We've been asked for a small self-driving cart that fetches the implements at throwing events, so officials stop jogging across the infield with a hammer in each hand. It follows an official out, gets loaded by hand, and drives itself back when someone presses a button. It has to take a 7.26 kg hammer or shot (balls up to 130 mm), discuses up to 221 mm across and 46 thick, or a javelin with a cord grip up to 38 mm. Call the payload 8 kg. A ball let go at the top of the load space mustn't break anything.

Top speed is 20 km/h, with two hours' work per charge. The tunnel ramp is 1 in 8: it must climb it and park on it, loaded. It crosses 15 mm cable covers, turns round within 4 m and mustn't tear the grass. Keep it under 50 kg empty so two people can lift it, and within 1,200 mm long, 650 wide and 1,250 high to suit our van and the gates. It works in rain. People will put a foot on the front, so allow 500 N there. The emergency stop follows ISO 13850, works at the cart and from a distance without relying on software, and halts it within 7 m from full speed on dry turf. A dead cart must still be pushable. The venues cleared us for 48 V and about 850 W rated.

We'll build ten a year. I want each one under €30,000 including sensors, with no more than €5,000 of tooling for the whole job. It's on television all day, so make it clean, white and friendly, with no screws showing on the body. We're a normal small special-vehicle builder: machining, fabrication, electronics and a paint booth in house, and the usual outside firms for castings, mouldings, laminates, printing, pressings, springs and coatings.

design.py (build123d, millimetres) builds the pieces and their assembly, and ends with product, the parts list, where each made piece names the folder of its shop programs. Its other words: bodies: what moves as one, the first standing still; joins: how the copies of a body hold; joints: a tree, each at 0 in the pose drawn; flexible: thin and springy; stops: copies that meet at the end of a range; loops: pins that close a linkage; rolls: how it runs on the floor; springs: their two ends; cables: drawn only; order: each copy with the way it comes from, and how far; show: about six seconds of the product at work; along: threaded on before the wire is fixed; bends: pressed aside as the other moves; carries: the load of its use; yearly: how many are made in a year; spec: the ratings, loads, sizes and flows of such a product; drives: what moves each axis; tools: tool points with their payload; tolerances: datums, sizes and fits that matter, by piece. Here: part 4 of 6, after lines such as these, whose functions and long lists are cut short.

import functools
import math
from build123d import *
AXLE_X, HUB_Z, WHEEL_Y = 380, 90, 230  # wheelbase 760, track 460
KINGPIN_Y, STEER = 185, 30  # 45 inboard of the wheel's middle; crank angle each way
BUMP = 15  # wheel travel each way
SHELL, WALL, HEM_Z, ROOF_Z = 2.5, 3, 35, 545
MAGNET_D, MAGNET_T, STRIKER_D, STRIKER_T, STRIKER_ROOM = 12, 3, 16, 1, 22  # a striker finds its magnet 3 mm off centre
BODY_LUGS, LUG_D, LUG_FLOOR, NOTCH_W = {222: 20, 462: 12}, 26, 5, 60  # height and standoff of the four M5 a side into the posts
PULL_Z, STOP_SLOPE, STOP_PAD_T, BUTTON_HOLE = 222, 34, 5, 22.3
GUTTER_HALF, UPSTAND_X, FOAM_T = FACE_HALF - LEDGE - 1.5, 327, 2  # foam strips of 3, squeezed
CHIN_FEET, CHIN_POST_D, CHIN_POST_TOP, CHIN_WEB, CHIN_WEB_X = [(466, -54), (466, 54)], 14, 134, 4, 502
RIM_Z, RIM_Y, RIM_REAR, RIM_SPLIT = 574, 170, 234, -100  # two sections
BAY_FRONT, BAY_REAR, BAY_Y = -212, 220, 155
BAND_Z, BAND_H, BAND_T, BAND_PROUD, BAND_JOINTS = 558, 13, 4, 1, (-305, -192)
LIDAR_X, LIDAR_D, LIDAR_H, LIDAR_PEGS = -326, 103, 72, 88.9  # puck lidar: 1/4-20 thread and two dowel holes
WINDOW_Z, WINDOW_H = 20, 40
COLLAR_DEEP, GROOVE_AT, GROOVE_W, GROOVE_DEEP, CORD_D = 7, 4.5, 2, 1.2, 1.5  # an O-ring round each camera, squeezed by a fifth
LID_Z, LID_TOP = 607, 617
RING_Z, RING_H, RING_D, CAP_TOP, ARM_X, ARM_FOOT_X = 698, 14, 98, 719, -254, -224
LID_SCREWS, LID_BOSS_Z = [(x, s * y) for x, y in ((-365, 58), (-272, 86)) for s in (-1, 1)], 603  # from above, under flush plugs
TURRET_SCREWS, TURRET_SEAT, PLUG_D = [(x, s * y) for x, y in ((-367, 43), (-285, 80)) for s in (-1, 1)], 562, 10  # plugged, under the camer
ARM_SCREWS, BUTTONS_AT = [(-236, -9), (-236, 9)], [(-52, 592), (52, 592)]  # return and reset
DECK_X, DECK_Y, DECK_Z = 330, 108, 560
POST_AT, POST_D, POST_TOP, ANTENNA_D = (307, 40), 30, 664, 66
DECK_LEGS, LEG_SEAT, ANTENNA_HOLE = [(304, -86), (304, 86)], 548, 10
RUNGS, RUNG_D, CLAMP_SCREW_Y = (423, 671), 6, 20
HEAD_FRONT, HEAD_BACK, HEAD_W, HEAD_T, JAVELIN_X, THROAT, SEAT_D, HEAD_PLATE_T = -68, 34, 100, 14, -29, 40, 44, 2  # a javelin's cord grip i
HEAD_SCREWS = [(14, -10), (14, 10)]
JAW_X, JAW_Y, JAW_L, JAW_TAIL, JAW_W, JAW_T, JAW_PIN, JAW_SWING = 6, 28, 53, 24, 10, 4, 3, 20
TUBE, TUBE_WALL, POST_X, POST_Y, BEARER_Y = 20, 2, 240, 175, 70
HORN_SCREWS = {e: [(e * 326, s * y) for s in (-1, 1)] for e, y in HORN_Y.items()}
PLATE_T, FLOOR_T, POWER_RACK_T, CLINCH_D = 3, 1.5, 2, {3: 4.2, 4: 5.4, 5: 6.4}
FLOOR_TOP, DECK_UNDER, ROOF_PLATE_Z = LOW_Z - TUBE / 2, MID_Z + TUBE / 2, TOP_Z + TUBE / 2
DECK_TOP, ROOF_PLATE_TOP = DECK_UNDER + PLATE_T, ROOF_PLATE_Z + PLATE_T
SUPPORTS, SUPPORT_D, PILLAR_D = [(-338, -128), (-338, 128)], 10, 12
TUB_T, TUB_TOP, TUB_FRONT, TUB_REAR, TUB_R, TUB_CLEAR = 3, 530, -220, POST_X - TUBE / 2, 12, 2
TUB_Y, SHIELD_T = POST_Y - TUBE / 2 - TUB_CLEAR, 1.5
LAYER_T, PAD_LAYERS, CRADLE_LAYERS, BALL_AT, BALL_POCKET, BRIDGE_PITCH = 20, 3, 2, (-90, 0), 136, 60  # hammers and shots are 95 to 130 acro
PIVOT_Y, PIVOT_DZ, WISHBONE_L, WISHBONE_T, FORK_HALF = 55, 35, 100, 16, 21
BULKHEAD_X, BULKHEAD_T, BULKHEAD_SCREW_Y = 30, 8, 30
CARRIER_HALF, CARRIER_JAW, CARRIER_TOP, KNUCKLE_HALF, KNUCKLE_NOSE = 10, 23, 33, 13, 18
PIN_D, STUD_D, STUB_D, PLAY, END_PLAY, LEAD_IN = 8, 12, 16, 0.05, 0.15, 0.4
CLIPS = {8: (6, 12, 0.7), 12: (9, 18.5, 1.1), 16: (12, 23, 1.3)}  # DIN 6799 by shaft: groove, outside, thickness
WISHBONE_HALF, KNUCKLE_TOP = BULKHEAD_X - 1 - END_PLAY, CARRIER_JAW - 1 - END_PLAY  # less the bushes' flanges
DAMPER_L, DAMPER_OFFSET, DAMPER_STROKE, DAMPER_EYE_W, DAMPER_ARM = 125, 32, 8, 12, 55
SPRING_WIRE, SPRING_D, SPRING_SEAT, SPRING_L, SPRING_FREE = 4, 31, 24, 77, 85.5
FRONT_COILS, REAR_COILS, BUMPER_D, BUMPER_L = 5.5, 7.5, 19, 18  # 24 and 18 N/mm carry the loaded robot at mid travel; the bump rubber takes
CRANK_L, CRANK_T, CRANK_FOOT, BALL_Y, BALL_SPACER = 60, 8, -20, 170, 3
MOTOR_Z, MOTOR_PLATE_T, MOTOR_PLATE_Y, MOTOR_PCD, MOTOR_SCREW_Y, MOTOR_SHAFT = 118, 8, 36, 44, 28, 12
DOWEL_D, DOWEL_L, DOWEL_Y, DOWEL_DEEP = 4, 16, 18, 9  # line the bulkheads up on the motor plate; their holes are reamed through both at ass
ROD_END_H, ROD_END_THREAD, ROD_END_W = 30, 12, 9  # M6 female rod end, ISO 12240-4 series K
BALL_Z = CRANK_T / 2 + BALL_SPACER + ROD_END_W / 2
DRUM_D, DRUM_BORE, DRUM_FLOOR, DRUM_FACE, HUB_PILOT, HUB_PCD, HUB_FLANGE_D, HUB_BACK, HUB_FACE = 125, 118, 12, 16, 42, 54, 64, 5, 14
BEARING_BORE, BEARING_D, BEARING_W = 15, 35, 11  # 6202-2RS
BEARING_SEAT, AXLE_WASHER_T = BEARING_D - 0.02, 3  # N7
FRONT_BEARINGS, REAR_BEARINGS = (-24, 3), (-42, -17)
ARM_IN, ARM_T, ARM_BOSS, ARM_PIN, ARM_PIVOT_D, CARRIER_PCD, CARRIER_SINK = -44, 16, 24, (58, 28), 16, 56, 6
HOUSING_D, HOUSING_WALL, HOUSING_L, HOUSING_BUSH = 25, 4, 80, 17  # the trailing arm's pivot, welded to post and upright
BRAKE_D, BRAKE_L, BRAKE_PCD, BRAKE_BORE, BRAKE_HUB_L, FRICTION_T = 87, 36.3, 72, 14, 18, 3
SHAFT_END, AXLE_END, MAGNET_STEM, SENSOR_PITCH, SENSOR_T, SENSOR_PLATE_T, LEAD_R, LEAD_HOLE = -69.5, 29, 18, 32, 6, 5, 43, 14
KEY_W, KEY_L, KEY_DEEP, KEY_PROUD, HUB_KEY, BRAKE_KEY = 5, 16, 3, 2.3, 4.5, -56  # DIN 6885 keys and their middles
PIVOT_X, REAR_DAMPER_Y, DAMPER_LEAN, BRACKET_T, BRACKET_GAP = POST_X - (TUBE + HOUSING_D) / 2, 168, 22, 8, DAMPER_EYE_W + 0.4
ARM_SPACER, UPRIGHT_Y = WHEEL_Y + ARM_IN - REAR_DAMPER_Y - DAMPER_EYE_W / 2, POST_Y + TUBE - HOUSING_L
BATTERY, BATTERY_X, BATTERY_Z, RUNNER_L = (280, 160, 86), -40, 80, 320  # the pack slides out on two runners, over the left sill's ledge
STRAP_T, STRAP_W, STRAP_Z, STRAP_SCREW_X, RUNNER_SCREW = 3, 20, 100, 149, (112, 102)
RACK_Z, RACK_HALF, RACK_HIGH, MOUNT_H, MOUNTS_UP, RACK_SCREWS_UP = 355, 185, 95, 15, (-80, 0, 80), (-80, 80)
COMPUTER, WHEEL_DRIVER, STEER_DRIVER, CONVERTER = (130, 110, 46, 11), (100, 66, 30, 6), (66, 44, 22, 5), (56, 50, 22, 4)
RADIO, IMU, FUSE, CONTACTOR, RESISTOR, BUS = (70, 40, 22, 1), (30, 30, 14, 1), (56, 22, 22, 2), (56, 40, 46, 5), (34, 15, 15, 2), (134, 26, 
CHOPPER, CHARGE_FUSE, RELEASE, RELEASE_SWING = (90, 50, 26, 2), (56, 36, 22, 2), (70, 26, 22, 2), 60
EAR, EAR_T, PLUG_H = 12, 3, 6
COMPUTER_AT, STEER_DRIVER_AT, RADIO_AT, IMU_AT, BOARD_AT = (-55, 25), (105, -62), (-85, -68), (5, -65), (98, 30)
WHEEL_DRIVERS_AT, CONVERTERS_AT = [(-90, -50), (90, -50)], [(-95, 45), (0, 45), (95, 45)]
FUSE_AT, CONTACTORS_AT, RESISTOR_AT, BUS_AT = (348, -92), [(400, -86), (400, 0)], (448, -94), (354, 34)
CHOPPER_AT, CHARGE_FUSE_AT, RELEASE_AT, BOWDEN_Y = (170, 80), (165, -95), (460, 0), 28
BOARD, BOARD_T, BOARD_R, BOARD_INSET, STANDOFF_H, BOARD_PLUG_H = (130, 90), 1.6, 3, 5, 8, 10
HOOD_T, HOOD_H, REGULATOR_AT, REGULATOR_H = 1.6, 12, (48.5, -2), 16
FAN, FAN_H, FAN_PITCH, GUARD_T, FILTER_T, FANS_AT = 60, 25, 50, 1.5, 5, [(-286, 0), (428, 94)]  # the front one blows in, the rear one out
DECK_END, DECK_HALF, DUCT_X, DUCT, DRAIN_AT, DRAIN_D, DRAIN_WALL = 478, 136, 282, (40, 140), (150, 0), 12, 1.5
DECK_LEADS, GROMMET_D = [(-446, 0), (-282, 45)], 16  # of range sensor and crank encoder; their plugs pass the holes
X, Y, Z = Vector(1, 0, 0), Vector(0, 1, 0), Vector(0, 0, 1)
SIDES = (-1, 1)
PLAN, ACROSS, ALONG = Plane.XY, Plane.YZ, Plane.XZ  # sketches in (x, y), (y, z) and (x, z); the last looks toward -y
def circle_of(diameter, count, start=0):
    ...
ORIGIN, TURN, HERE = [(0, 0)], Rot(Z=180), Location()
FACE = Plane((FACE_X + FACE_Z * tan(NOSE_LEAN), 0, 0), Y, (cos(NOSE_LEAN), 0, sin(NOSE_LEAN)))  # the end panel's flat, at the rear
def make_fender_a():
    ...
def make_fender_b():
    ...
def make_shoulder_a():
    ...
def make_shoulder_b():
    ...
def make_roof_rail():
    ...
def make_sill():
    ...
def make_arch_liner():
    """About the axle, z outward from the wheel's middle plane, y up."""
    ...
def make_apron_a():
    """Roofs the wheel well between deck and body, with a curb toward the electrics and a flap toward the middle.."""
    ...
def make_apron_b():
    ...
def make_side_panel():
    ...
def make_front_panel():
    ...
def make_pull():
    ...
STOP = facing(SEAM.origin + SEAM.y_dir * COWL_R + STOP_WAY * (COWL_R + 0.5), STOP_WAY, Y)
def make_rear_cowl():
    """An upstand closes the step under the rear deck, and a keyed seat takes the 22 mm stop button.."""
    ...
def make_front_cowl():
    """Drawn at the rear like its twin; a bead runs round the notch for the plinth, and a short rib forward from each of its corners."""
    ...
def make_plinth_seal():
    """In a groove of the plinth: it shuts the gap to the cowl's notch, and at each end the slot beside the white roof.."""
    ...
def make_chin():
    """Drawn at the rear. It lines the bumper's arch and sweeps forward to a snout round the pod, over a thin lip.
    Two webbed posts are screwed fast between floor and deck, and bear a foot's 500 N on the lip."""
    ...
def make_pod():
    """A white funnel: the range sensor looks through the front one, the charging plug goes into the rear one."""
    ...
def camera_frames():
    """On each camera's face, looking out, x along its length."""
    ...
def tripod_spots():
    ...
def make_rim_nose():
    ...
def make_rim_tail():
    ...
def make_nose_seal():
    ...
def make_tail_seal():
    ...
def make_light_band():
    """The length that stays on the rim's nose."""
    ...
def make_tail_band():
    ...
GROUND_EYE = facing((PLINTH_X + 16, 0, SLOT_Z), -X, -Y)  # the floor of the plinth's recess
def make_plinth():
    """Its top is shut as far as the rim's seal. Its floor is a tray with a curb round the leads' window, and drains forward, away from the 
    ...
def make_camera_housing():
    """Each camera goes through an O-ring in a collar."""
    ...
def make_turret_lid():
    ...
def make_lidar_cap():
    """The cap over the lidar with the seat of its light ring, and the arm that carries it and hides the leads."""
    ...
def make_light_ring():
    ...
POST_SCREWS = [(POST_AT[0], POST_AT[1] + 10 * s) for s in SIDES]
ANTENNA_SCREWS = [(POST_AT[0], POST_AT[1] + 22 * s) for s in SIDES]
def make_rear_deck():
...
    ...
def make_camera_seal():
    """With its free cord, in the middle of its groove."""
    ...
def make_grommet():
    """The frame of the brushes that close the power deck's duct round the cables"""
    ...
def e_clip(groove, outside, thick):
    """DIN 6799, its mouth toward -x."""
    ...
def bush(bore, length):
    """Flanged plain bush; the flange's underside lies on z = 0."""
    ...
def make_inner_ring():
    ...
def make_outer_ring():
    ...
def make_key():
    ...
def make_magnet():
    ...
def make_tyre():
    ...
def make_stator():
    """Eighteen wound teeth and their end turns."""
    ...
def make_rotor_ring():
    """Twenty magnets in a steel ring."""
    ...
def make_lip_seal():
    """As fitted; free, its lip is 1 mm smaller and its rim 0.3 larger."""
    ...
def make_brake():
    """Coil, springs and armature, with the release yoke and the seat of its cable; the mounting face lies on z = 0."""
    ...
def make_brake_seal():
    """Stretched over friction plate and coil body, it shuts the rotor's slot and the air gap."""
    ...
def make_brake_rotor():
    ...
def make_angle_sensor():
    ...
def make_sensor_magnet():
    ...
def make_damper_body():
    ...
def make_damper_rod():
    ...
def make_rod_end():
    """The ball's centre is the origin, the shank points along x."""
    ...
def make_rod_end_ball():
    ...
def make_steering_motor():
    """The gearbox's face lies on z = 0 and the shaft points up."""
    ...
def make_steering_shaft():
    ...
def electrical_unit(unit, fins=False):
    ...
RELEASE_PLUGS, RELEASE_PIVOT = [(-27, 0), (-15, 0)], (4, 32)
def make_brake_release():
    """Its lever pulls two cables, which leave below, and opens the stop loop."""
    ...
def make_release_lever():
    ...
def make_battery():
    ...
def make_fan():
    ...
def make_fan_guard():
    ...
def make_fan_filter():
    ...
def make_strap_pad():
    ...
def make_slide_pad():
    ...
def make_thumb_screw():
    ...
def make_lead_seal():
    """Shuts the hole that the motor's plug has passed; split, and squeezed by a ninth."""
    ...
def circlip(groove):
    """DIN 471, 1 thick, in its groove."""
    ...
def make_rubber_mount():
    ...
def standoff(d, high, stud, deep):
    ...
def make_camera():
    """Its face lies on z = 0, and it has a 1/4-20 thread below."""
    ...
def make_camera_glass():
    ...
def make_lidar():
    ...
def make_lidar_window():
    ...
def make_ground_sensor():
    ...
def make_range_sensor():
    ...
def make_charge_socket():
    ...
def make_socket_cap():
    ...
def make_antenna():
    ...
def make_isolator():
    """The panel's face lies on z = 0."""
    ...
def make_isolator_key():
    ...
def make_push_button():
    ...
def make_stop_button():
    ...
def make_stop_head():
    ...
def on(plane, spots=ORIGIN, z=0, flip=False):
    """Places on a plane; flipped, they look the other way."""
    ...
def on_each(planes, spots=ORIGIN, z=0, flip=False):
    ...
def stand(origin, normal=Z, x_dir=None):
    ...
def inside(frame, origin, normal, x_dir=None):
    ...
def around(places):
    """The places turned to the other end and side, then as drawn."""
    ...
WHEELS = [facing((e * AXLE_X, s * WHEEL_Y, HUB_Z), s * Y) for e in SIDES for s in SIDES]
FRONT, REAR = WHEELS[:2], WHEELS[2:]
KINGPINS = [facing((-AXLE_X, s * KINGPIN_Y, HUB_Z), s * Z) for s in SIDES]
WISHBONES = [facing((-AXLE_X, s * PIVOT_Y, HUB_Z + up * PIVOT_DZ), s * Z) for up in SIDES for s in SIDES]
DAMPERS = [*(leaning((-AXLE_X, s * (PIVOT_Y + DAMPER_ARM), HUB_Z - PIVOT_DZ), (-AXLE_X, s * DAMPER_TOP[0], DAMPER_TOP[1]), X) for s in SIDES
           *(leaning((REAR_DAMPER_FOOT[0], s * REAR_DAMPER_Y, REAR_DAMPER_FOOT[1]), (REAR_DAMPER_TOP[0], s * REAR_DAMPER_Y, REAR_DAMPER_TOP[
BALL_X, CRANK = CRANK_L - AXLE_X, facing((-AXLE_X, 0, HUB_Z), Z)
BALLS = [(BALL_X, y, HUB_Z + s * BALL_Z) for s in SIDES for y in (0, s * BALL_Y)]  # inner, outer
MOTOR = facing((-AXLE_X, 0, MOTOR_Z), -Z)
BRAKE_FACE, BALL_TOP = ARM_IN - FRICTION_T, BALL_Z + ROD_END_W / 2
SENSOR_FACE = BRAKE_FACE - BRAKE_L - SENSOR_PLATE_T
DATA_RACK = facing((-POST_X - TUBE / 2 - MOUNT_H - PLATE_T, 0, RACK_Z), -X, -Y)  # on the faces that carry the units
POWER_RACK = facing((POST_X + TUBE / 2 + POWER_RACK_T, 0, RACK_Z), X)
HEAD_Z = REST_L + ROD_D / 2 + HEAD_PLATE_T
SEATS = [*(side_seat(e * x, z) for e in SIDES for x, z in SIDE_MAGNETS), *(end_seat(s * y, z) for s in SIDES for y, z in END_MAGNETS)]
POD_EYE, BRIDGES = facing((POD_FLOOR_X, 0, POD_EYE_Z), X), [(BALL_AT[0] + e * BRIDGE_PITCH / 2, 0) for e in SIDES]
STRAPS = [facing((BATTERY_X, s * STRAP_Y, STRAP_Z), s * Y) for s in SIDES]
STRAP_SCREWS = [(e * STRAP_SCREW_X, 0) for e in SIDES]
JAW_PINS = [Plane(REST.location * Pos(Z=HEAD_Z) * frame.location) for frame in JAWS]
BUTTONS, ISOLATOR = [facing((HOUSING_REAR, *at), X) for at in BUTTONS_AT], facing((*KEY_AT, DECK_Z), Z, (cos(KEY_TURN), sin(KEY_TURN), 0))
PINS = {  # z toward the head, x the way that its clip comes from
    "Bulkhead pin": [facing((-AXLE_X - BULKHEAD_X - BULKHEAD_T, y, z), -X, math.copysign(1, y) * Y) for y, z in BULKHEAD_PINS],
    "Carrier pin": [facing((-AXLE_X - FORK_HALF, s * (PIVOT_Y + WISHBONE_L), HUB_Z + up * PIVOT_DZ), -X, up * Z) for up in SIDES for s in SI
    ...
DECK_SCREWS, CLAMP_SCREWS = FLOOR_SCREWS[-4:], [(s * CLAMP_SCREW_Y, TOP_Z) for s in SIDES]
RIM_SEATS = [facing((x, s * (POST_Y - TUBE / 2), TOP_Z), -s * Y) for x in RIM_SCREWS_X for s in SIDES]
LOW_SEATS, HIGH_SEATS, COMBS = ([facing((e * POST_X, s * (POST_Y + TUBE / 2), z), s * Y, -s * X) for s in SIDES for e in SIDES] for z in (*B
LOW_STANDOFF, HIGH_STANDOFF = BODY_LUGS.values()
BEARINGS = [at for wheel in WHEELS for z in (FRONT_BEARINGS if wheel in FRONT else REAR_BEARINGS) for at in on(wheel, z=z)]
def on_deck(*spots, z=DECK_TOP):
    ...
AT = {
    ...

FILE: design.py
    "Battery runner": [Pos(BATTERY_X, 0, FLOOR_TOP) * at for at in (TURN, HERE)],
    "Runner screw": on(PLAN, RUNNER_SCREWS, FLOOR_TOP + 4),
    "Runner insert": [at for spot in STRAP_SCREWS for at in on_each(STRAPS, [spot])],
    "Slide pad": on(PLAN, BRIDGES, BATTERY_Z + BATTERY[2]),
    "Battery": on(PLAN, [(BATTERY_X, 0)], BATTERY_Z),
    "Strap pad": on_each(STRAPS, z=-FOAM_T),
    "Battery strap": on_each(STRAPS),
    "Strap screw": on(STRAPS[1], STRAP_SCREWS, STRAP_T),
    "Thumb screw": on(STRAPS[0], STRAP_SCREWS, STRAP_T),
    "Brake chopper": on_deck(CHOPPER_AT, z=FLOOR_TOP),
    "Charge fuse": on_deck(CHARGE_FUSE_AT, z=FLOOR_TOP),
    "Floor unit nut": on(PLAN, FLOOR_UNIT_SCREWS, FLOOR_TOP - FLOOR_T, True),
    "Floor unit screw": on(PLAN, FLOOR_UNIT_SCREWS, FLOOR_TOP + EAR_T),
    "Bulkhead": [*on(ACROSS, z=-AXLE_X - BULKHEAD_X - BULKHEAD_T), *on(ACROSS, z=BULKHEAD_X - AXLE_X)],
    "Motor plate": on(CRANK, z=MOTOR_Z - MOTOR_PLATE_T - HUB_Z),
    "Motor plate dowel": [stand((e * (BULKHEAD_X - DOWEL_L / 2) - AXLE_X, y, z), e * X) for e in SIDES for y, z in DOWELS],
    "Motor plate screw": [stand((e * (BULKHEAD_X + BULKHEAD_T) - AXLE_X, y, z), e * X) for e in SIDES for y, z in MOTOR_PLATE_SCREWS],
    "Steering motor": on(MOTOR),
    "Steering shaft": on(MOTOR),
    "Motor screw": on(MOTOR, circle_of(MOTOR_PCD, 4, 45), MOTOR_PLATE_T),
    "Crank": on(CRANK),
    "Crank clamp": [inside(CRANK, (SHAFT_FLAT - CRANK_CLAMP_T, 0, 0), X)],
    "Crank screw": [inside(CRANK, (SHAFT_FLAT - CRANK_CLAMP_T, y, z), -X) for y, z in CRANK_SCREWS],
    "Sensor magnet": [*on(CRANK, z=CRANK_FOOT, flip=True), *on_each(REAR, z=SHAFT_END, flip=True)],
    "Angle sensor": [*on(CRANK, z=FLOOR_TOP - HUB_Z), *on_each(REAR, z=SENSOR_FACE, flip=True)],
    "Sensor screw": [*on(CRANK, SENSOR_SCREWS, FLOOR_TOP + SENSOR_T - HUB_Z), *on_each(REAR, SENSOR_SCREWS, SENSOR_FACE - SENSOR_T, True)],
    "Wishbone": on_each(WISHBONES),
    "Wishbone bush": [inside(frame, (e * WISHBONE_HALF, 0, 0), e * X) for frame in WISHBONES for e in SIDES],
    "Hub carrier": on_each(KINGPINS),
    "Carrier bush": [inside(frame, (e * CARRIER_HALF, OUTER_PIVOT, up * PIVOT_DZ), e * X) for frame in KINGPINS for up in SIDES for e in SIDES],
    "Knuckle": on_each(KINGPINS),
    "Kingpin bush": [inside(frame, (0, 0, up * KNUCKLE_TOP), up * Z) for frame in KINGPINS for up in SIDES],
    **{name: on_each(frames) for name, frames in PINS.items()},
    **{name + " clip": on_each(frames, z=-GRIPS[name] - 0.15 - CLIPS[PIN_SIZES[name]][2]) for name, frames in PINS.items()},
    "Damper body": on_each(DAMPERS),
    "Damper rod": on_each(DAMPERS),
    "Spring": on_each(DAMPERS[:2], z=SPRING_SEAT),
    "Rear spring": on_each(DAMPERS[2:], z=SPRING_SEAT),
    "Spring collar": on_each(DAMPERS, z=SPRING_SEAT + SPRING_L),
    "Bump rubber": on_each(DAMPERS, z=SPRING_SEAT + 4),
    "Long spacer": [inside(frame, (0, 0, DAMPER_L), X) for frame in DAMPERS[:2]],
    "Short spacer": [inside(frame, (0, 0, 0), X) for frame in DAMPERS[:2]],
    "Arm spacer": on_each(PINS["Arm pin"], z=-ARM_T - ARM_SPACER + PLAY),
    "Tie rod": [stand((BALL_X, s * BALL_Y / 2, HUB_Z + s * BALL_Z), Y) for s in SIDES],
    "Rod end": [stand(at, Z, way * Y) for at, way in zip(BALLS, (-1, 1, 1, -1))],
    "Rod end ball": [stand(at) for at in BALLS],
    "Jam nut": [stand(Vector(at) + way * ROD_END_H * Y, way * Y) for at, way in zip(BALLS, (-1, 1, 1, -1))],
    "Ball spacer": [stand((x, y, HUB_Z + s * CRANK_T / 2), s * Z) for (x, y, _), s in zip(BALLS, (-1, -1, 1, 1))],
    "Crank bolt": [stand((BALL_X, 0, HUB_Z + BALL_TOP))],
    "Knuckle bolt": on_each(KINGPINS, [ARM_BALL], BALL_TOP),
    "Ball nut": [stand((BALL_X, 0, HUB_Z - BALL_TOP), -Z), *on_each(KINGPINS, [ARM_BALL], -CRANK_T / 2, True)],
    "Stub axle": on_each(FRONT),
    "Front hub": on_each(FRONT),
    "Front sleeve": on_each(FRONT, z=FRONT_BEARINGS[0] + BEARING_W),
    "Inner ring": BEARINGS,
    "Outer ring": BEARINGS,
    "Axle washer": on_each(WHEELS, z=HUB_FACE),
    "Axle nut": on_each(WHEELS, z=HUB_FACE + AXLE_WASHER_T),
    "Drum": on_each(WHEELS),
    "Drum screw": on_each(WHEELS, HUB_SCREWS, DRUM_FACE),
    "Tyre": on_each(WHEELS),
    "Wheel cover": on_each(WHEELS),
    "Trailing arm": on_each(REAR, z=ARM_IN),
    "Arm bush": [stand((PIVOT_X, s * (POST_Y + (TUBE + (e - 1) * HOUSING_L) / 2), HUB_Z), e * s * Y) for s in SIDES for e in SIDES],
    "Stator carrier": on_each(REAR),
    "Carrier screw": on_each(REAR, CARRIER_SCREWS, ARM_IN + CARRIER_SINK, True),
    "Lead seal": on_each(REAR, [(LEAD_R, 0)], CARRIER_BACK),
    "Stator": on_each(REAR),
    "Rotor ring": on_each(REAR),
    "Lip seal": on_each(REAR, z=EDGE),
    "Drive shaft": on_each(REAR),
    "Bearing circlip": on_each(REAR, z=BEARING_GROOVE[1] - 0.05, flip=True),
    "Rear sleeve": on_each(REAR, z=REAR_BEARINGS[0] + BEARING_W),
    "Key": [inside(wheel, (d / 2 - KEY_DEEP, 0, z), X, Z) for wheel in REAR for z, d in KEYWAYS],
    "Drive hub": on_each(REAR),
    "Friction plate": on_each(REAR, z=ARM_IN, flip=True),
    "Brake": on_each(REAR, z=BRAKE_FACE, flip=True),
    "Brake rotor": on_each(REAR, z=BRAKE_FACE, flip=True),
    "Brake seal": on_each(REAR, z=ARM_IN, flip=True),
    "Brake circlip": on_each(REAR, z=BRAKE_GROOVE[1] - 0.05, flip=True),
    "Sensor plate": on_each(REAR, z=BRAKE_FACE - BRAKE_L, flip=True),
    "Brake screw": on_each(REAR, BRAKE_SCREWS, SENSOR_FACE, True),
    "Front deck": on(PLAN, z=DECK_UNDER),
    "Power deck": on(PLAN, z=DECK_UNDER),
    "Grommet": on(PLAN, [(DUCT_X, 0)], DECK_UNDER),
    "Deck pillar": on(PLAN, CHIN_SCREWS, CHIN_POST_TOP),
    "Roof support": on(PLAN, SUPPORTS, DECK_TOP),
    "Deck screw": [at for z in (DECK_TOP, ROOF_PLATE_TOP) for at in on(PLAN, DECK_SCREWS, z)],
    "Horn screw": on(PLAN, [*HORN_SCREWS[-1], *HORN_SCREWS[1]], DECK_TOP),
    "Pillar screw": [*on(PLAN, [*BULKHEAD_SCREWS, *CHIN_SCREWS], DECK_TOP), *on(PLAN, SUPPORTS, DECK_UNDER, True), *on(PLAN, SUPPORTS, ROOF_PLATE_TOP)],
    "Lead grommet": on(PLAN, DECK_LEADS, DECK_UNDER),
    "Apron A": [TURN, HERE],
    "Apron B": [TURN, HERE],
    "Apron nut": on(PLAN, [*APRON_SCREWS[-1], *APRON_SCREWS[1]], DECK_UNDER, True),
    "Apron screw": on(PLAN, [*APRON_SCREWS[-1], *APRON_SCREWS[1]], DECK_TOP + EAR_T),
    "Fan": on(PLAN, FANS_AT, DECK_TOP),
    "Fan guard": on(PLAN, FANS_AT, DECK_TOP + FAN_H),
    "Fan screw": on(PLAN, FAN_SCREWS, DECK_TOP + FAN_H + GUARD_T),
    "Fan filter": on(PLAN, FANS_AT, DECK_UNDER, True),
    "Fan nut": on(PLAN, FAN_SCREWS, DECK_UNDER - FILTER_T, True),
    "Fuse": on_deck(FUSE_AT),
    "Contactor": on_deck(*CONTACTORS_AT),
    "Precharge resistor": on_deck(RESISTOR_AT),
    "Distribution block": on_deck(BUS_AT),
    "Brake release": on_deck(RELEASE_AT),
    "Release lever": on_deck(RELEASE_AT),
    "Deck unit nut": on(PLAN, DECK_UNIT_SCREWS, DECK_UNDER, True),
    "Deck unit screw": on(PLAN, DECK_UNIT_SCREWS, DECK_TOP + EAR_T),
    "Power rack": on(POWER_RACK, z=-POWER_RACK_T),
    "Power unit nut": on(POWER_RACK, POWER_SCREWS, -POWER_RACK_T, True),
    "Wheel driver": on(POWER_RACK, WHEEL_DRIVERS_AT),
    "Converter 24 V": on(POWER_RACK, CONVERTERS_AT[:1]),
    "Converter 5 V": on(POWER_RACK, CONVERTERS_AT[1:2]),
    "Converter 12 V": on(POWER_RACK, CONVERTERS_AT[2:]),
    "Power unit screw": on(POWER_RACK, POWER_SCREWS, EAR_T),
    "Rack screw": on(POWER_RACK, RACK_SCREWS),
    "Mount screw": on(DATA_RACK, MOUNTS),
    "Rubber mount": on(DATA_RACK, MOUNTS, -PLATE_T - MOUNT_H),
    "Data rack": on(DATA_RACK, z=-PLATE_T),
    "Data unit nut": on(DATA_RACK, DATA_SCREWS, -PLATE_T, True),
    "Computer": on(DATA_RACK, [COMPUTER_AT]),
    "Steering driver": on(DATA_RACK, [STEER_DRIVER_AT]),
    "Radio stop": on(DATA_RACK, [RADIO_AT]),
    "Inertial unit": on(DATA_RACK, [IMU_AT]),
    "Data unit screw": on(DATA_RACK, DATA_SCREWS, EAR_T),
    "Standoff": on(DATA_RACK, BOARD_SCREWS),
    "Control board": on(DATA_RACK, [BOARD_AT], STANDOFF_H),
    "Board hood": on(DATA_RACK, [BOARD_AT], STANDOFF_H + BOARD_T),
    "Board screw": on(DATA_RACK, BOARD_SCREWS, STANDOFF_H + BOARD_T + HOOD_H + HOOD_T),
    "Turret plate": [TURN * Pos(Z=ROOF_PLATE_Z)],
    "Turret nut": on(PLAN, TURRET_SCREWS, ROOF_PLATE_Z, True),
    "Tail plate": on(PLAN, z=ROOF_PLATE_Z),
    "Leg nut": on(PLAN, DECK_LEGS, ROOF_PLATE_Z, True),
    "Tub": [HERE],
    "Tub front": on(ACROSS, z=TUB_FRONT),
    "Tub back": on(ACROSS, z=TUB_REAR - TUB_T),
    "Drain": on(PLAN, [DRAIN_AT], DRAIN_FOOT),
    "Battery shield": on(PLAN, z=TUB_FLOOR),
    "Tub screw": on(PLAN, TUB_SCREWS[:2], BAY_FLOOR),
    "Impact pad": [Pos(Z=BAY_FLOOR + k * LAYER_T) for k in range(PAD_LAYERS)],
    "Cradle": [Pos(Z=BAY_FLOOR + (PAD_LAYERS + k) * LAYER_T) for k in range(CRADLE_LAYERS)],
    "Tip cup": [HERE],
    "Tip insert": on(POINT),
    "Rest screw": [*on(PLAN, TUB_SCREWS[2:], BAY_FLOOR + 6), *on(ACROSS, CLAMP_SCREWS, TUB_REAR - TUB_T - 6, True)],
    "Fender A": [TURN, HERE],
    "Fender B": [HERE, TURN],
    "Shoulder A": [TURN, HERE],
    "Shoulder B": [HERE, TURN],
    "Roof rail": [TURN, HERE],
    "Sill": [TURN, HERE],
    "Arch liner": [stand(wheel.origin, wheel.z_dir, Z.cross(wheel.z_dir)) for wheel in WHEELS],
    "Low standoff": on_each(LOW_SEATS),
    "High standoff": on_each(HIGH_SEATS),
    "Body screw": [*on_each(LOW_SEATS, z=LOW_STANDOFF + LUG_FLOOR), *on_each(HIGH_SEATS, z=HIGH_STANDOFF + LUG_FLOOR)],
    "Magnet": around(on_each(SEATS, z=-MAGNET_T - STRIKER_T)),
    "Striker": around(on_each(SEATS, z=-STRIKER_T)),
    "Side panel": [TURN, HERE],
    "Front panel": [TURN],
    "Pull": around(on(FACE, [(0, PULL_Z)])),
    "Rear panel": [HERE],
    "Stop button": on(STOP),
    "Stop head": on(STOP),
    "Panel nut": [*on_each(BUTTONS, z=-WALL, flip=True), *on(STOP, z=-STOP_PAD_T, flip=True)],
    "Front cowl": [TURN],
    "Rear cowl": [HERE],
    "Deck seal": on(PLAN, z=ROOF_Z),
    "Chin": [TURN, HERE],
    "Chin screw": on(PLAN, CHIN_SCREWS, FLOOR_TOP - FLOOR_T, True),
    "Pod": [TURN, HERE],
    "Range sensor": [TURN * POD_EYE.location],
    "Charge socket": on(POD_EYE),
    "Socket cap": on(POD_EYE),
    "Pod nut": around(on(POD_EYE, z=-4, flip=True)),
    "Rim nose": [HERE],
    "Rim tail": [HERE],
    "Nose seal": [HERE],
    "Tail seal": [HERE],
    "Rim screw": on_each(RIM_SEATS, z=TUB_CLEAR + TUB_Y - BAY_Y),
    "Light band": [HERE],
    "Tail band": on(PLAN, [(0, s * (RIM_Y + BAND_PROUD - BAND_T / 2)) for s in SIDES], BAND_Z),
    "Plinth": [HERE],
    "Plinth seal": [HERE],
    "Ground sensor": on(GROUND_EYE),
    "Ground sensor screw": on(GROUND_EYE, [(-30, 0), (30, 0)], -4, True),
    "Turret screw": on(PLAN, TURRET_SCREWS, TURRET_SEAT),
    "Rim plug": on(PLAN, TURRET_SCREWS, RIM_Z),
    "Camera housing": [HERE],
    "Camera": on_each(camera_frames()),
    "Camera glass": on_each(camera_frames()),
    "Camera seal": on_each(camera_frames(), z=-GROOVE_AT),
    "Tripod screw": [*on(PLAN, tripod_spots(), RIM_Z, True), *on(PLAN, [(LIDAR_X, 0)], LID_TOP - 4, True)],
    "Return button": on(BUTTONS[0]),
    "Reset button": on(BUTTONS[1]),
    "Turret lid": [HERE],
    "Lid insert": on(PLAN, LID_SCREWS, RIM_Z),
    "Lid screw": on(PLAN, LID_SCREWS, LID_Z),
    "Lid plug": on(PLAN, LID_SCREWS, LID_TOP),
    "Lid seal": on(PLAN, z=LID_TOP - 4),
    "Lidar": on(PLAN, [(LIDAR_X, 0)], LID_TOP),
    "Lidar window": on(PLAN, [(LIDAR_X, 0)], LID_TOP + WINDOW_Z),
    "Lidar cap": [HERE],
    "Cap insert": on(PLAN, ARM_SCREWS, LID_TOP, True),
    "Cap screw": on(PLAN, ARM_SCREWS, LID_Z, True),
    "Light ring": on(PLAN, [(LIDAR_X, 0)], RING_Z),
    "Rear deck": [HERE],
    "Leg screw": on(PLAN, DECK_LEGS, LEG_SEAT),
    "Deck plug": on(PLAN, DECK_LEGS, DECK_Z),
    "Antenna post": [HERE],
    "Post insert": on(PLAN, POST_SCREWS, DECK_Z, True),
    "Post screw": on(PLAN, POST_SCREWS, DECK_Z - 5, True),
    "Antenna": on(PLAN, [POST_AT], POST_TOP),
    "Antenna screw": on(PLAN, ANTENNA_SCREWS, POST_TOP - 3, True),
    "Isolator": on(ISOLATOR),
    "Isolator key": on(ISOLATOR),
    "Isolator nut": on(ISOLATOR, z=-5, flip=True),
    "Rest clamp": [HERE],
    "Clamp insert": on_each(set_screw_frames()),
    "Clamp screw": on_each(set_screw_frames(), z=2),
    "Rest hoop": on(REST),
    "Rung": [inside(REST, (0, 0, z), Y) for z in RUNGS],
    "Head plate": on(REST, z=HEAD_Z - HEAD_PLATE_T),
    "Rest head": on(REST, z=HEAD_Z),
    "Rest jaw": on_each(JAW_PINS, z=-JAW_T / 2),
    "Jaw pin": on(REST, [(JAW_X, s * JAW_Y) for s in SIDES], HEAD_Z),
    "Jaw spring": on_each(map(spring_floor, JAW_PINS)),
    "Head insert": on(REST, HEAD_SCREWS, HEAD_Z, True),
    "Head screw": on(REST, HEAD_SCREWS, HEAD_Z - HEAD_PLATE_T, True),
}


def copies(name, piece):
    return [at * piece for at in AT[name]]


if __name__ == "__main__":
    assembly = Compound(children=[
        *copies("Front post", make_front_post()),  # Front post
        *copies("Rear post", make_rear_post()),  # Rear post
        *copies("Cross tube", make_cross_tube()),  # Cross tube
        *copies("Clamp tube", make_clamp_tube()),  # Clamp tube
        *copies("Rail", make_rail()),  # Rail
        *copies("Bearer", make_bearer()),  # Bearer
        *copies("Bridge", make_bridge()),  # Bridge
        *copies("Horn", make_horn()),  # Horn
        *copies("Upright", make_upright()),  # Upright
        *copies("Pivot housing", make_pivot_housing()),  # Pivot housing
        *copies("Damper bracket", make_damper_bracket()),  # Damper bracket
        *copies("Rivet nut", rivet_nut(5)),  # Rivet nut
        *copies("Small rivet nut", rivet_nut(4)),  # Small rivet nut
        *copies("Spacer nut", make_spacer_nut()),  # Spacer nut
        *copies("Cable comb", make_cable_comb()),  # Cable comb

        *copies("Comb screw", button_screw(5, 16)),  # Comb screw
        *copies("Floor", make_floor()),  # Floor
        *copies("Clinch nut", clinch_nut(5)),  # Clinch nut
        *copies("Sensor nut", clinch_nut(3)),  # Sensor nut
        *copies("Floor screw", button_screw(5, 12)),  # Floor screw
        *copies("Foot screw", button_screw(5, 12)),  # Foot screw
        *copies("Battery runner", make_battery_runner()),  # Battery runner
        *copies("Runner screw", button_screw(5, 10)),  # Runner screw
        *copies("Runner insert", insert(5, 8)),  # Runner insert
        *copies("Slide pad", make_slide_pad()),  # Slide pad
        *copies("Battery", make_battery()),  # Battery
        *copies("Strap pad", make_strap_pad()),  # Strap pad
        *copies("Battery strap", make_battery_strap()),  # Battery strap
        *copies("Strap screw", button_screw(5, 10)),  # Strap screw
        *copies("Thumb screw", make_thumb_screw()),  # Thumb screw
        *copies("Brake chopper", electrical_unit(CHOPPER, fins=True)),  # Brake chopper
        *copies("Charge fuse", electrical_unit(CHARGE_FUSE, fins=True)),  # Charge fuse
        *copies("Floor unit nut", clinch_nut(4)),  # Floor unit nut
        *copies("Floor unit screw", button_screw(4, 8)),  # Floor unit screw
        *copies("Bulkhead", make_bulkhead()),  # Bulkhead
        *copies("Motor plate", make_motor_plate()),  # Motor plate
        *copies("Motor plate dowel", dowel(DOWEL_D, DOWEL_L)),  # Motor plate dowel
        *copies("Motor plate screw", cap_screw(4, 16)),  # Motor plate screw
        *copies("Steering motor", make_steering_motor()),  # Steering motor
        *copies("Steering shaft", make_steering_shaft()),  # Steering shaft
        *copies("Motor screw", cap_screw(5, 16)),  # Motor screw
        *copies("Crank", make_crank()),  # Crank
        *copies("Crank clamp", make_crank_clamp()),  # Crank clamp
        *copies("Crank screw", cap_screw(5, 20)),  # Crank screw
        *copies("Sensor magnet", make_sensor_magnet()),  # Sensor magnet
        *copies("Angle sensor", make_angle_sensor()),  # Angle sensor
        *copies("Sensor screw", cap_screw(3, 10)),  # Sensor screw
        *copies("Wishbone", make_wishbone()),  # Wishbone
        *copies("Wishbone bush", bush(8, 10)),  # Wishbone bush
        *copies("Hub carrier", make_hub_carrier()),  # Hub carrier
        *copies("Carrier bush", bush(8, 10)),  # Carrier bush
        *copies("Knuckle", make_knuckle()),  # Knuckle
        *copies("Kingpin bush", bush(8, 10)),  # Kingpin bush
        *copies("Bulkhead pin", make_bulkhead_pin()),  # Bulkhead pin
        *copies("Carrier pin", make_carrier_pin()),  # Carrier pin
        *copies("Damper pin", make_damper_pin()),  # Damper pin
        *copies("Kingpin", make_kingpin()),  # Kingpin
        *copies("Arm pin", make_arm_pin()),  # Arm pin
        *copies("Bracket pin", make_bracket_pin()),  # Bracket pin
        *copies("Bulkhead pin clip", e_clip(*CLIPS[PIN_D])),  # Bulkhead pin clip
        *copies("Carrier pin clip", e_clip(*CLIPS[PIN_D])),  # Carrier pin clip
        *copies("Damper pin clip", e_clip(*CLIPS[PIN_D])),  # Damper pin clip
        *copies("Kingpin clip", e_clip(*CLIPS[PIN_D])),  # Kingpin clip
        *copies("Arm pin clip", e_clip(*CLIPS[STUD_D])),  # Arm pin clip
        *copies("Bracket pin clip", e_clip(*CLIPS[STUD_D])),  # Bracket pin clip
        *copies("Damper body", make_damper_body()),  # Damper body
        *copies("Damper rod", make_damper_rod()),  # Damper rod
        *copies("Spring", make_spring()),  # Spring
        *copies("Rear spring", make_spring()),  # Rear spring
        *copies("Spring collar", sleeve(22, SPRING_D + 2, 6)),  # Spring collar
        *copies("Bump rubber", sleeve(8, BUMPER_D, BUMPER_L)),  # Bump rubber
        *copies("Long spacer", make_long_spacer()),  # Long spacer
        *copies("Short spacer", make_short_spacer()),  # Short spacer
        *copies("Arm spacer", make_arm_spacer()),  # Arm spacer
        *copies("Tie rod", make_tie_rod()),  # Tie rod
        *copies("Rod end", make_rod_end()),  # Rod end
        *copies("Rod end ball", make_rod_end_ball()),  # Rod end ball
        *copies("Jam nut", nut(6, 10, 3)),  # Jam nut
        *copies("Ball spacer", make_ball_spacer()),  # Ball spacer
        *copies("Crank bolt", cap_screw(6, 40)),  # Crank bolt
        *copies("Knuckle bolt", cap_screw(6, 30)),  # Knuckle bolt
        *copies("Ball nut", nut(6, 10, 5.2, 1.8)),  # Ball nut
        *copies("Stub axle", make_stub_axle()),  # Stub axle
        *copies("Front hub", make_front_hub()),  # Front hub
        *copies("Front sleeve", make_front_sleeve()),  # Front sleeve
        *copies("Inner ring", make_inner_ring()),  # Inner ring
        *copies("Outer ring", make_outer_ring()),  # Outer ring
        *copies("Axle washer", sleeve(10.5, 20, AXLE_WASHER_T)),  # Axle washer
        *copies("Axle nut", nut(10, 16, 8.4, 3)),  # Axle nut
        *copies("Drum", make_drum()),  # Drum
        *copies("Drum screw", countersunk_screw(4, 10)),  # Drum screw
        *copies("Tyre", make_tyre()),  # Tyre
        *copies("Wheel cover", make_wheel_cover()),  # Wheel cover
        *copies("Pivot axle", make_pivot_axle()),  # Pivot axle
        *copies("Pivot axle clip", e_clip(*CLIPS[ARM_PIVOT_D])),  # Pivot axle clip
        *copies("Trailing arm", make_trailing_arm()),  # Trailing arm
        *copies("Arm bush", bush(ARM_PIVOT_D, HOUSING_BUSH)),  # Arm bush
        *copies("Stator carrier", make_stator_carrier()),  # Stator carrier
        *copies("Carrier screw", cap_screw(5, 20)),  # Carrier screw
        *copies("Lead seal", make_lead_seal()),  # Lead seal
        *copies("Stator", make_stator()),  # Stator
        *copies("Rotor ring", make_rotor_ring()),  # Rotor ring
        *copies("Lip seal", make_lip_seal()),  # Lip seal
        *copies("Drive shaft", make_drive_shaft()),  # Drive shaft
        *copies("Bearing circlip", circlip(BEARING_GROOVE[0])),  # Bearing circlip
        *copies("Rear sleeve", make_rear_sleeve()),  # Rear sleeve
        *copies("Key", make_key()),  # Key
        *copies("Drive hub", make_drive_hub()),  # Drive hub
        *copies("Friction plate", make_friction_plate()),  # Friction plate
        *copies("Brake", make_brake()),  # Brake
        *copies("Brake rotor", make_brake_rotor()),  # Brake rotor
        *copies("Brake seal", make_brake_seal()),  # Brake seal
        *copies("Brake circlip", circlip(BRAKE_GROOVE[0])),  # Brake circlip
        *copies("Sensor plate", make_sensor_plate()),  # Sensor plate
        *copies("Brake screw", cap_screw(4, 55)),  # Brake screw
        *copies("Front deck", make_front_deck()),  # Front deck
        *copies("Power deck", make_power_deck()),  # Power deck
        *copies("Grommet", make_grommet()),  # Grommet
        *copies("Deck pillar", make_deck_pillar()),  # Deck pillar
        *copies("Roof support", make_roof_support()),  # Roof support
        *copies("Deck screw", button_screw(5, 12)),  # Deck screw
        *copies("Horn screw", button_screw(5, 12)),  # Horn screw
        *copies("Pillar screw", button_screw(5, 12)),  # Pillar screw
        *copies("Lead grommet", make_lead_grommet()),  # Lead grommet
        *copies("Apron A", make_apron_a()),  # Apron A
        *copies("Apron B", make_apron_b()),  # Apron B
        *copies("Apron nut", clinch_nut(4)),  # Apron nut
        *copies("Apron screw", button_screw(4, 8)),  # Apron screw
        *copies("Fan", make_fan()),  # Fan
        *copies("Fan guard", make_fan_guard()),  # Fan guard
        *copies("Fan screw", cap_screw(4, 40)),  # Fan screw
        *copies("Fan filter", make_fan_filter()),  # Fan filter
        *copies("Fan nut", nut(4, 7, 3.2, 1.8)),  # Fan nut
        *copies("Fuse", electrical_unit(FUSE)),  # Fuse
        *copies("Contactor", electrical_unit(CONTACTOR)),  # Contactor
        *copies("Precharge resistor", electrical_unit(RESISTOR)),  # Precharge resistor
        *copies("Distribution block", electrical_unit(BUS)),  # Distribution block
        *copies("Brake release", make_brake_release()),  # Brake release
        *copies("Release lever", make_release_lever()),  # Release lever
        *copies("Deck unit nut", clinch_nut(4)),  # Deck unit nut
        *copies("Deck unit screw", button_screw(4, 8)),  # Deck unit screw
        *copies("Power rack", make_power_rack()),  # Power rack
        *copies("Power unit nut", clinch_nut(4)),  # Power unit nut
        *copies("Wheel driver", electrical_unit(WHEEL_DRIVER, fins=True)),  # Wheel driver
        *copies("Converter 24 V", electrical_unit(CONVERTER, fins=True)),  # Converter 24 V
        *copies("Converter 5 V", electrical_unit(CONVERTER, fins=True)),  # Converter 5 V
        *copies("Converter 12 V", electrical_unit(CONVERTER, fins=True)),  # Converter 12 V
        *copies("Power unit screw", button_screw(4, 8)),  # Power unit screw
        *copies("Rack screw", button_screw(4, 12)),  # Rack screw
        *copies("Mount screw", button_screw(4, 8)),  # Mount screw
        *copies("Rubber mount", make_rubber_mount()),  # Rubber mount
        *copies("Data rack", make_data_rack()),  # Data rack
        *copies("Data unit nut", clinch_nut(4)),  # Data unit nut
        *copies("Computer", electrical_unit(COMPUTER, fins=True)),  # Computer
        *copies("Steering driver", electrical_unit(STEER_DRIVER, fins=True)),  # Steering driver
        *copies("Radio stop", electrical_unit(RADIO)),  # Radio stop
        *copies("Inertial unit", electrical_unit(IMU)),  # Inertial unit
        *copies("Data unit screw", button_screw(4, 8)),  # Data unit screw
        *copies("Standoff", standoff(3, STANDOFF_H, 6, 6)),  # Standoff
        *copies("Control board", make_control_board()),  # Control board
        *copies("Board hood", make_board_hood()),  # Board hood
        *copies("Board screw", cap_screw(3, 20)),  # Board screw
        *copies("Turret plate", make_turret_plate()),  # Turret plate
        *copies("Turret nut", clinch_nut(5)),  # Turret nut
        *copies("Tail plate", make_tail_plate()),  # Tail plate
        *copies("Leg nut", clinch_nut(4)),  # Leg nut
        *copies("Tub", make_tub()),  # Tub
        *copies("Tub front", make_tub_front()),  # Tub front
        *copies("Tub back", make_tub_back()),  # Tub back
        *copies("Drain", make_drain()),  # Drain
        *copies("Battery shield", make_battery_shield()),  # Battery shield
        *copies("Tub screw", button_screw(5, 16)),  # Tub screw
        *copies("Impact pad", make_impact_pad()),  # Impact pad
        *copies("Cradle", make_cradle()),  # Cradle
        *copies("Tip cup", make_tip_cup()),  # Tip cup
        *copies("Tip insert", make_tip_insert()),  # Tip insert
        *copies("Rest screw", button_screw(5, 20)),  # Rest screw
        *copies("Fender A", make_fender_a()),  # Fender A
        *copies("Fender B", make_fender_b()),  # Fender B
        *copies("Shoulder A", make_shoulder_a()),  # Shoulder A
        *copies("Shoulder B", make_shoulder_b()),  # Shoulder B
        *copies("Roof rail", make_roof_rail()),  # Roof rail
        *copies("Sill", make_sill()),  # Sill
        *copies("Arch liner", make_arch_liner()),  # Arch liner
        *copies("Low standoff", standoff(5, LOW_STANDOFF, 10, 9)),  # Low standoff
        *copies("High standoff", standoff(5, HIGH_STANDOFF, 10, 9)),  # High standoff
        *copies("Body screw", button_screw(5, 12)),  # Body screw
        *copies("Magnet", make_magnet()),  # Magnet
        *copies("Striker", make_striker()),  # Striker
        *copies("Side panel", make_side_panel()),  # Side panel
        *copies("Front panel", make_front_panel()),  # Front panel
        *copies("Pull", make_pull()),  # Pull
        *copies("Rear panel", make_front_panel()),  # Rear panel
        *copies("Stop button", make_stop_button()),  # Stop button
        *copies("Stop head", make_stop_head()),  # Stop head
        *copies("Panel nut", nut(22, 25, 3)),  # Panel nut
        *copies("Front cowl", make_front_cowl()),  # Front cowl
        *copies("Rear cowl", make_rear_cowl()),  # Rear cowl
        *copies("Deck seal", make_deck_seal()),  # Deck seal
        *copies("Chin", make_chin()),  # Chin
        *copies("Chin screw", cap_screw(5, 100)),  # Chin screw
        *copies("Pod", make_pod()),  # Pod
        *copies("Range sensor", make_range_sensor()),  # Range sensor
        *copies("Charge socket", make_charge_socket()),  # Charge socket
        *copies("Socket cap", make_socket_cap()),  # Socket cap
        *copies("Pod nut", sleeve(30, 37, 5)),  # Pod nut
        *copies("Rim nose", make_rim_nose()),  # Rim nose
        *copies("Rim tail", make_rim_tail()),  # Rim tail
        *copies("Nose seal", make_nose_seal()),  # Nose seal
        *copies("Tail seal", make_tail_seal()),  # Tail seal
        *copies("Rim screw", button_screw(5, 20)),  # Rim screw
        *copies("Light band", make_light_band()),  # Light band
        *copies("Tail band", make_tail_band()),  # Tail band
        *copies("Plinth", make_plinth()),  # Plinth
        *copies("Plinth seal", make_plinth_seal()),  # Plinth seal
        *copies("Ground sensor", make_ground_sensor()),  # Ground sensor
        *copies("Ground sensor screw", cap_screw(3, 8)),  # Ground sensor screw
        *copies("Turret screw", cap_screw(5, 70)),  # Turret screw
        *copies("Rim plug", make_flush_plug()),  # Rim plug
        *copies("Camera housing", make_camera_housing()),  # Camera housing
        *copies("Camera", make_camera()),  # Camera
        *copies("Camera glass", make_camera_glass()),  # Camera glass
        *copies("Camera seal", make_camera_seal()),  # Camera seal
        *copies("Tripod screw", button_screw(6.35, 9.5)),  # Tripod screw
        *copies("Return button", make_push_button()),  # Return button
        *copies("Reset button", make_push_button()),  # Reset button
        *copies("Turret lid", make_turret_lid()),  # Turret lid
        *copies("Lid insert", insert(4, 6)),  # Lid insert
        *copies("Lid screw", cap_screw(4, 40)),  # Lid screw
        *copies("Lid plug", make_flush_plug()),  # Lid plug
        *copies("Lid seal", make_lid_seal()),  # Lid seal
        *copies("Lidar", make_lidar()),  # Lidar
        *copies("Lidar window", make_lidar_window()),  # Lidar window
        *copies("Lidar cap", make_lidar_cap()),  # Lidar cap
        *copies("Cap insert", insert(3, 4)),  # Cap insert
        *copies("Cap screw", cap_screw(3, 14)),  # Cap screw
        *copies("Light ring", make_light_ring()),  # Light ring
        *copies("Rear deck", make_rear_deck()),  # Rear deck
        *copies("Leg screw", cap_screw(4, 55)),  # Leg screw
        *copies("Deck plug", make_flush_plug()),  # Deck plug
        *copies("Antenna post", make_antenna_post()),  # Antenna post
        *copies("Post insert", insert(4, 6)),  # Post insert
        *copies("Post screw", button_screw(4, 12)),  # Post screw
        *copies("Antenna", make_antenna()),  # Antenna
        *copies("Antenna screw", cap_screw(3, 8)),  # Antenna screw
        *copies("Isolator", make_isolator()),  # Isolator
        *copies("Isolator key", make_isolator_key()),  # Isolator key
        *copies("Isolator nut", sleeve(30, 37, 5)),  # Isolator nut
        *copies("Rest clamp", make_rest_clamp()),  # Rest clamp
        *copies("Clamp insert", insert(4, 6)),  # Clamp insert
        *copies("Clamp screw", set_screw(4, 10)),  # Clamp screw
        *copies("Rest hoop", make_rest_hoop()),  # Rest hoop
        *copies("Rung", make_rung()),  # Rung
        *copies("Head plate", make_head_plate()),  # Head plate
        *copies("Rest head", make_rest_head()),  # Rest head
        *copies("Rest jaw", make_rest_jaw()),  # Rest jaw
        *copies("Jaw pin", dowel(JAW_PIN, HEAD_T)),  # Jaw pin
        *copies("Jaw spring", make_jaw_spring()),  # Jaw spring
        *copies("Head insert", insert(4, 6)),  # Head insert
        *copies("Head screw", button_screw(4, 8)),  # Head screw
    ])


# ---------------------------------------------------------------- the product's lists

WHITE, BLACK, DARK, GLOW, ANODISED = "#f2f2ee paint", "#1c1c1e paint", "#2a2a2c paint", "#ecd8ff plastic", "black anodised aluminium"
ALLOY, TUBING, SHEET, FOAM = "aluminium 6061-T6", "aluminium 6063-T6", "aluminium 5052-H32", "foam"
HUB_MOTOR = "frameless outer-rotor brushless motor 118 x 24, 48 V 350 W, 6 N m, Hall sensors"
BRAKE, GEAR_MOTOR = "spring-applied brake 4 N m, 24 V 20 W, bore 14, 87 x 36.3, with cable hand release", "sealed planetary gear motor 100:1 with 18 N m slip clutch, 24 V 40 W, 10 N m at 30 rpm, 56 mm, with plug"
DAMPER, ROD_END = "coil-over oil damper 125 mm, stroke 16, threaded body, with bump rubber", "rod end ISO 12240-4 K, M6 female"
STOP_BUTTON, ISOLATOR_SWITCH = "one-piece emergency stop button 22 mm, twist release, 2 NC, sealed, with plug", "battery isolator switch 48 V 100 A with detent and key"
CAMERA, LIDAR = "stereo depth camera 90 x 25 x 25, USB 3", "16-line lidar 103 x 72, 12 V 8 W"
RELEASE_LEVER = "latching brake release lever for two Bowden cables, with detent and 2 NC interlock contacts"


def made(folder, material, finish):
    return {"folder": folder, "material": material, "finish": finish}


def standard(name):
    return {"bought": name, "finish": "blackened steel"}


def bought(name, finish, grams, material=None, *threads):
    return {"bought": name, "finish": finish, "grams": grams, **({"material": material} if material else {}), **({"threads": list(threads)} if threads else {})}


def thread(d, z0, z1, at=(0, 0), male=False, pitch=None):
    return {"male": male, "d": d, "pitch": pitch or {3: 0.5, 4: 0.7, 5: 0.8}[d], "from": [*at, z0], "to": [*at, z1]}


def body_standoff(high, grams):
    return bought(f"male-female hexagon standoff M5 x {high} + 10, 10 across flats", "zinc steel", grams, "zinc steel", thread(5, 0, -10, male=True), thread(5, high, high - 9))


RING_NUT = bought("ring nut M30 x 1.5", "black plastic", 3, "PA6", thread(30, 0, 5, pitch=1.5))
SMALL_BUSH = bought("flanged plain bush 8 x 10 x 10, flange 15, plastic", "dark grey plastic", 0.6, "filled pa6 with solid lubricant")
FOAM_STRIP, FLUSH_PLUG = "self-adhesive foam strip 3 x 3", bought("flush sealing plug for a 10 mm hole", "black rubber", 0.6, "rubber EPDM")


def some(name, *numbers):
    """Copies by their numbers, or all."""
    return [f"{name}-{k}" for k in numbers or range(1, len(AT[name]) + 1)]


def share(name, k, of=2):
    """The k-th of equal shares of the copies."""
    count = len(AT[name]) // of
    return some(name)[(k - 1) * count:k * count]


def each(k, *names):
    return [f"{name}-{k}" for name in names]


def place_of(copy):
    name, _, k = copy.rpartition("-")
    return Plane(AT[name][int(k) - 1])


def join(how, holder, *held):
    return [[copy, holder, how] for copy in held]


def put(names, *moves):
    """A step; the moves lead from the copy's place outward."""
    names = [names] if isinstance(names, str) else names
    if len(moves) == 1:
        return {"put": names, "from": list(moves[0].normalized()), "travel": moves[0].length}
    return {"put": names, **({"path": [list(move) for move in moves]} if moves else {})}


def fit(names, travel=20, way="z_dir", then=()):
    """Steps for screws, bushes and clips, which come along their own axes."""
    ways = {}
    for copy in [names] if isinstance(names, str) else names:
        ways.setdefault(tuple(round(v, 6) for v in getattr(place_of(copy), way)), []).append(copy)
    return [put(alike, Vector(toward) * travel, *then) for toward, alike in ways.items()]


def wound(copy):
    return {"put": [copy], "in_place": "wound"}


def pinned(name, k):
    return [*fit(f"{name}-{k}", GRIPS[name] + 10), *fit(f"{name} clip-{k}", 14, "x_dir")]


def group(name, steps, *moves):
    """What is built aside, and the step that brings it in."""
    return [{"group": name, "steps": steps}, put("@" + name, *moves)]


def hinge(name, base, moves, at, axis, swing=None, **more):
    return {"name": name, "type": "hinge", "on": base, "moves": moves, "at": list(at), "axis": list(axis), **({"range": swing} if swing else {}), **more}


def loop(first, second, at, axis, **more):
    return {"between": [first, second], "at": list(at), "axis": list(axis), **more}


HANDS = ((1, "left", -1), (2, "right", 1))
WISHBONE_SWING, ARM_SWING = (round(math.degrees(math.asin(BUMP / length)), 1) for length in (WISHBONE_L, ARM_L))
bodies = {"frame": ["Floor-1"], "isolator key": ["Isolator key-1"], "release lever": ["Release lever-1"],
          "crank": [*each(1, "Crank", "Crank clamp", "Steering shaft", "Sensor magnet", "Crank bolt", "Ball nut"), *some("Crank screw"), *some("Rod end ball", 1, 3), *some("Ball spacer", 1, 3)]}
joints = [hinge("steering", "frame", "crank", CRANK.origin, Z, [-STEER, STEER]),
          hinge("isolator", "frame", "isolator key", ISOLATOR.origin, Z, [0, 90], holds_by=["Isolator-1", "Isolator key-1"]),
          hinge("brake release", "frame", "release lever", (RELEASE_AT[0], RELEASE_AT[1] + RELEASE_PIVOT[0], DECK_TOP + RELEASE_PIVOT[1]), -X, [0, RELEASE_SWING], holds_by=["Brake release-1", "Release lever-1"])]
joins, loops, stops, springs, bends = [], [], [], [], []


def wheel_copies(k):
    return [*each(k, "Drum", "Tyre", "Wheel cover"), *share("Drum screw", k, 4)]


def spring_of(k):
    return [*some("Spring"), *some("Rear spring")][k - 1]


def strut(k, name, arm, joint, swing):
    """A damper in its spring, between the frame and an arm."""
    frame = DAMPERS[k - 1]
    bodies.update({f"{name} damper": [*each(k, "Damper body", "Spring collar"), spring_of(k)], f"{name} damper rod": each(k, "Damper rod", "Bump rubber")})
    joins.extend(join("press", f"Damper rod-{k}", f"Bump rubber-{k}"))
    bends.append(each(k, "Bump rubber", "Damper body"))
    joints.extend([hinge(f"{name} damper", "frame", f"{name} damper", frame.origin + frame.z_dir * DAMPER_L, frame.x_dir),
                   {"name": f"{name} stroke", "type": "slide", "on": f"{name} damper", "moves": f"{name} damper rod", "at": list(frame.origin), "axis": list(frame.z_dir)}])
    loops.append(loop(f"{name} damper rod", arm, frame.origin, frame.x_dir))
    stops.extend({"joint": joint, "at": end, "between": [f"Damper rod-{k}", f"Damper body-{k}"]} for end in (-swing, swing))
    springs.append({"copy": spring_of(k), "from": [f"{name} damper rod", list(frame.origin + frame.z_dir * SPRING_SEAT)], "to": [f"{name} damper", list(frame.origin + frame.z_dir * (SPRING_SEAT + SPRING_L))]})
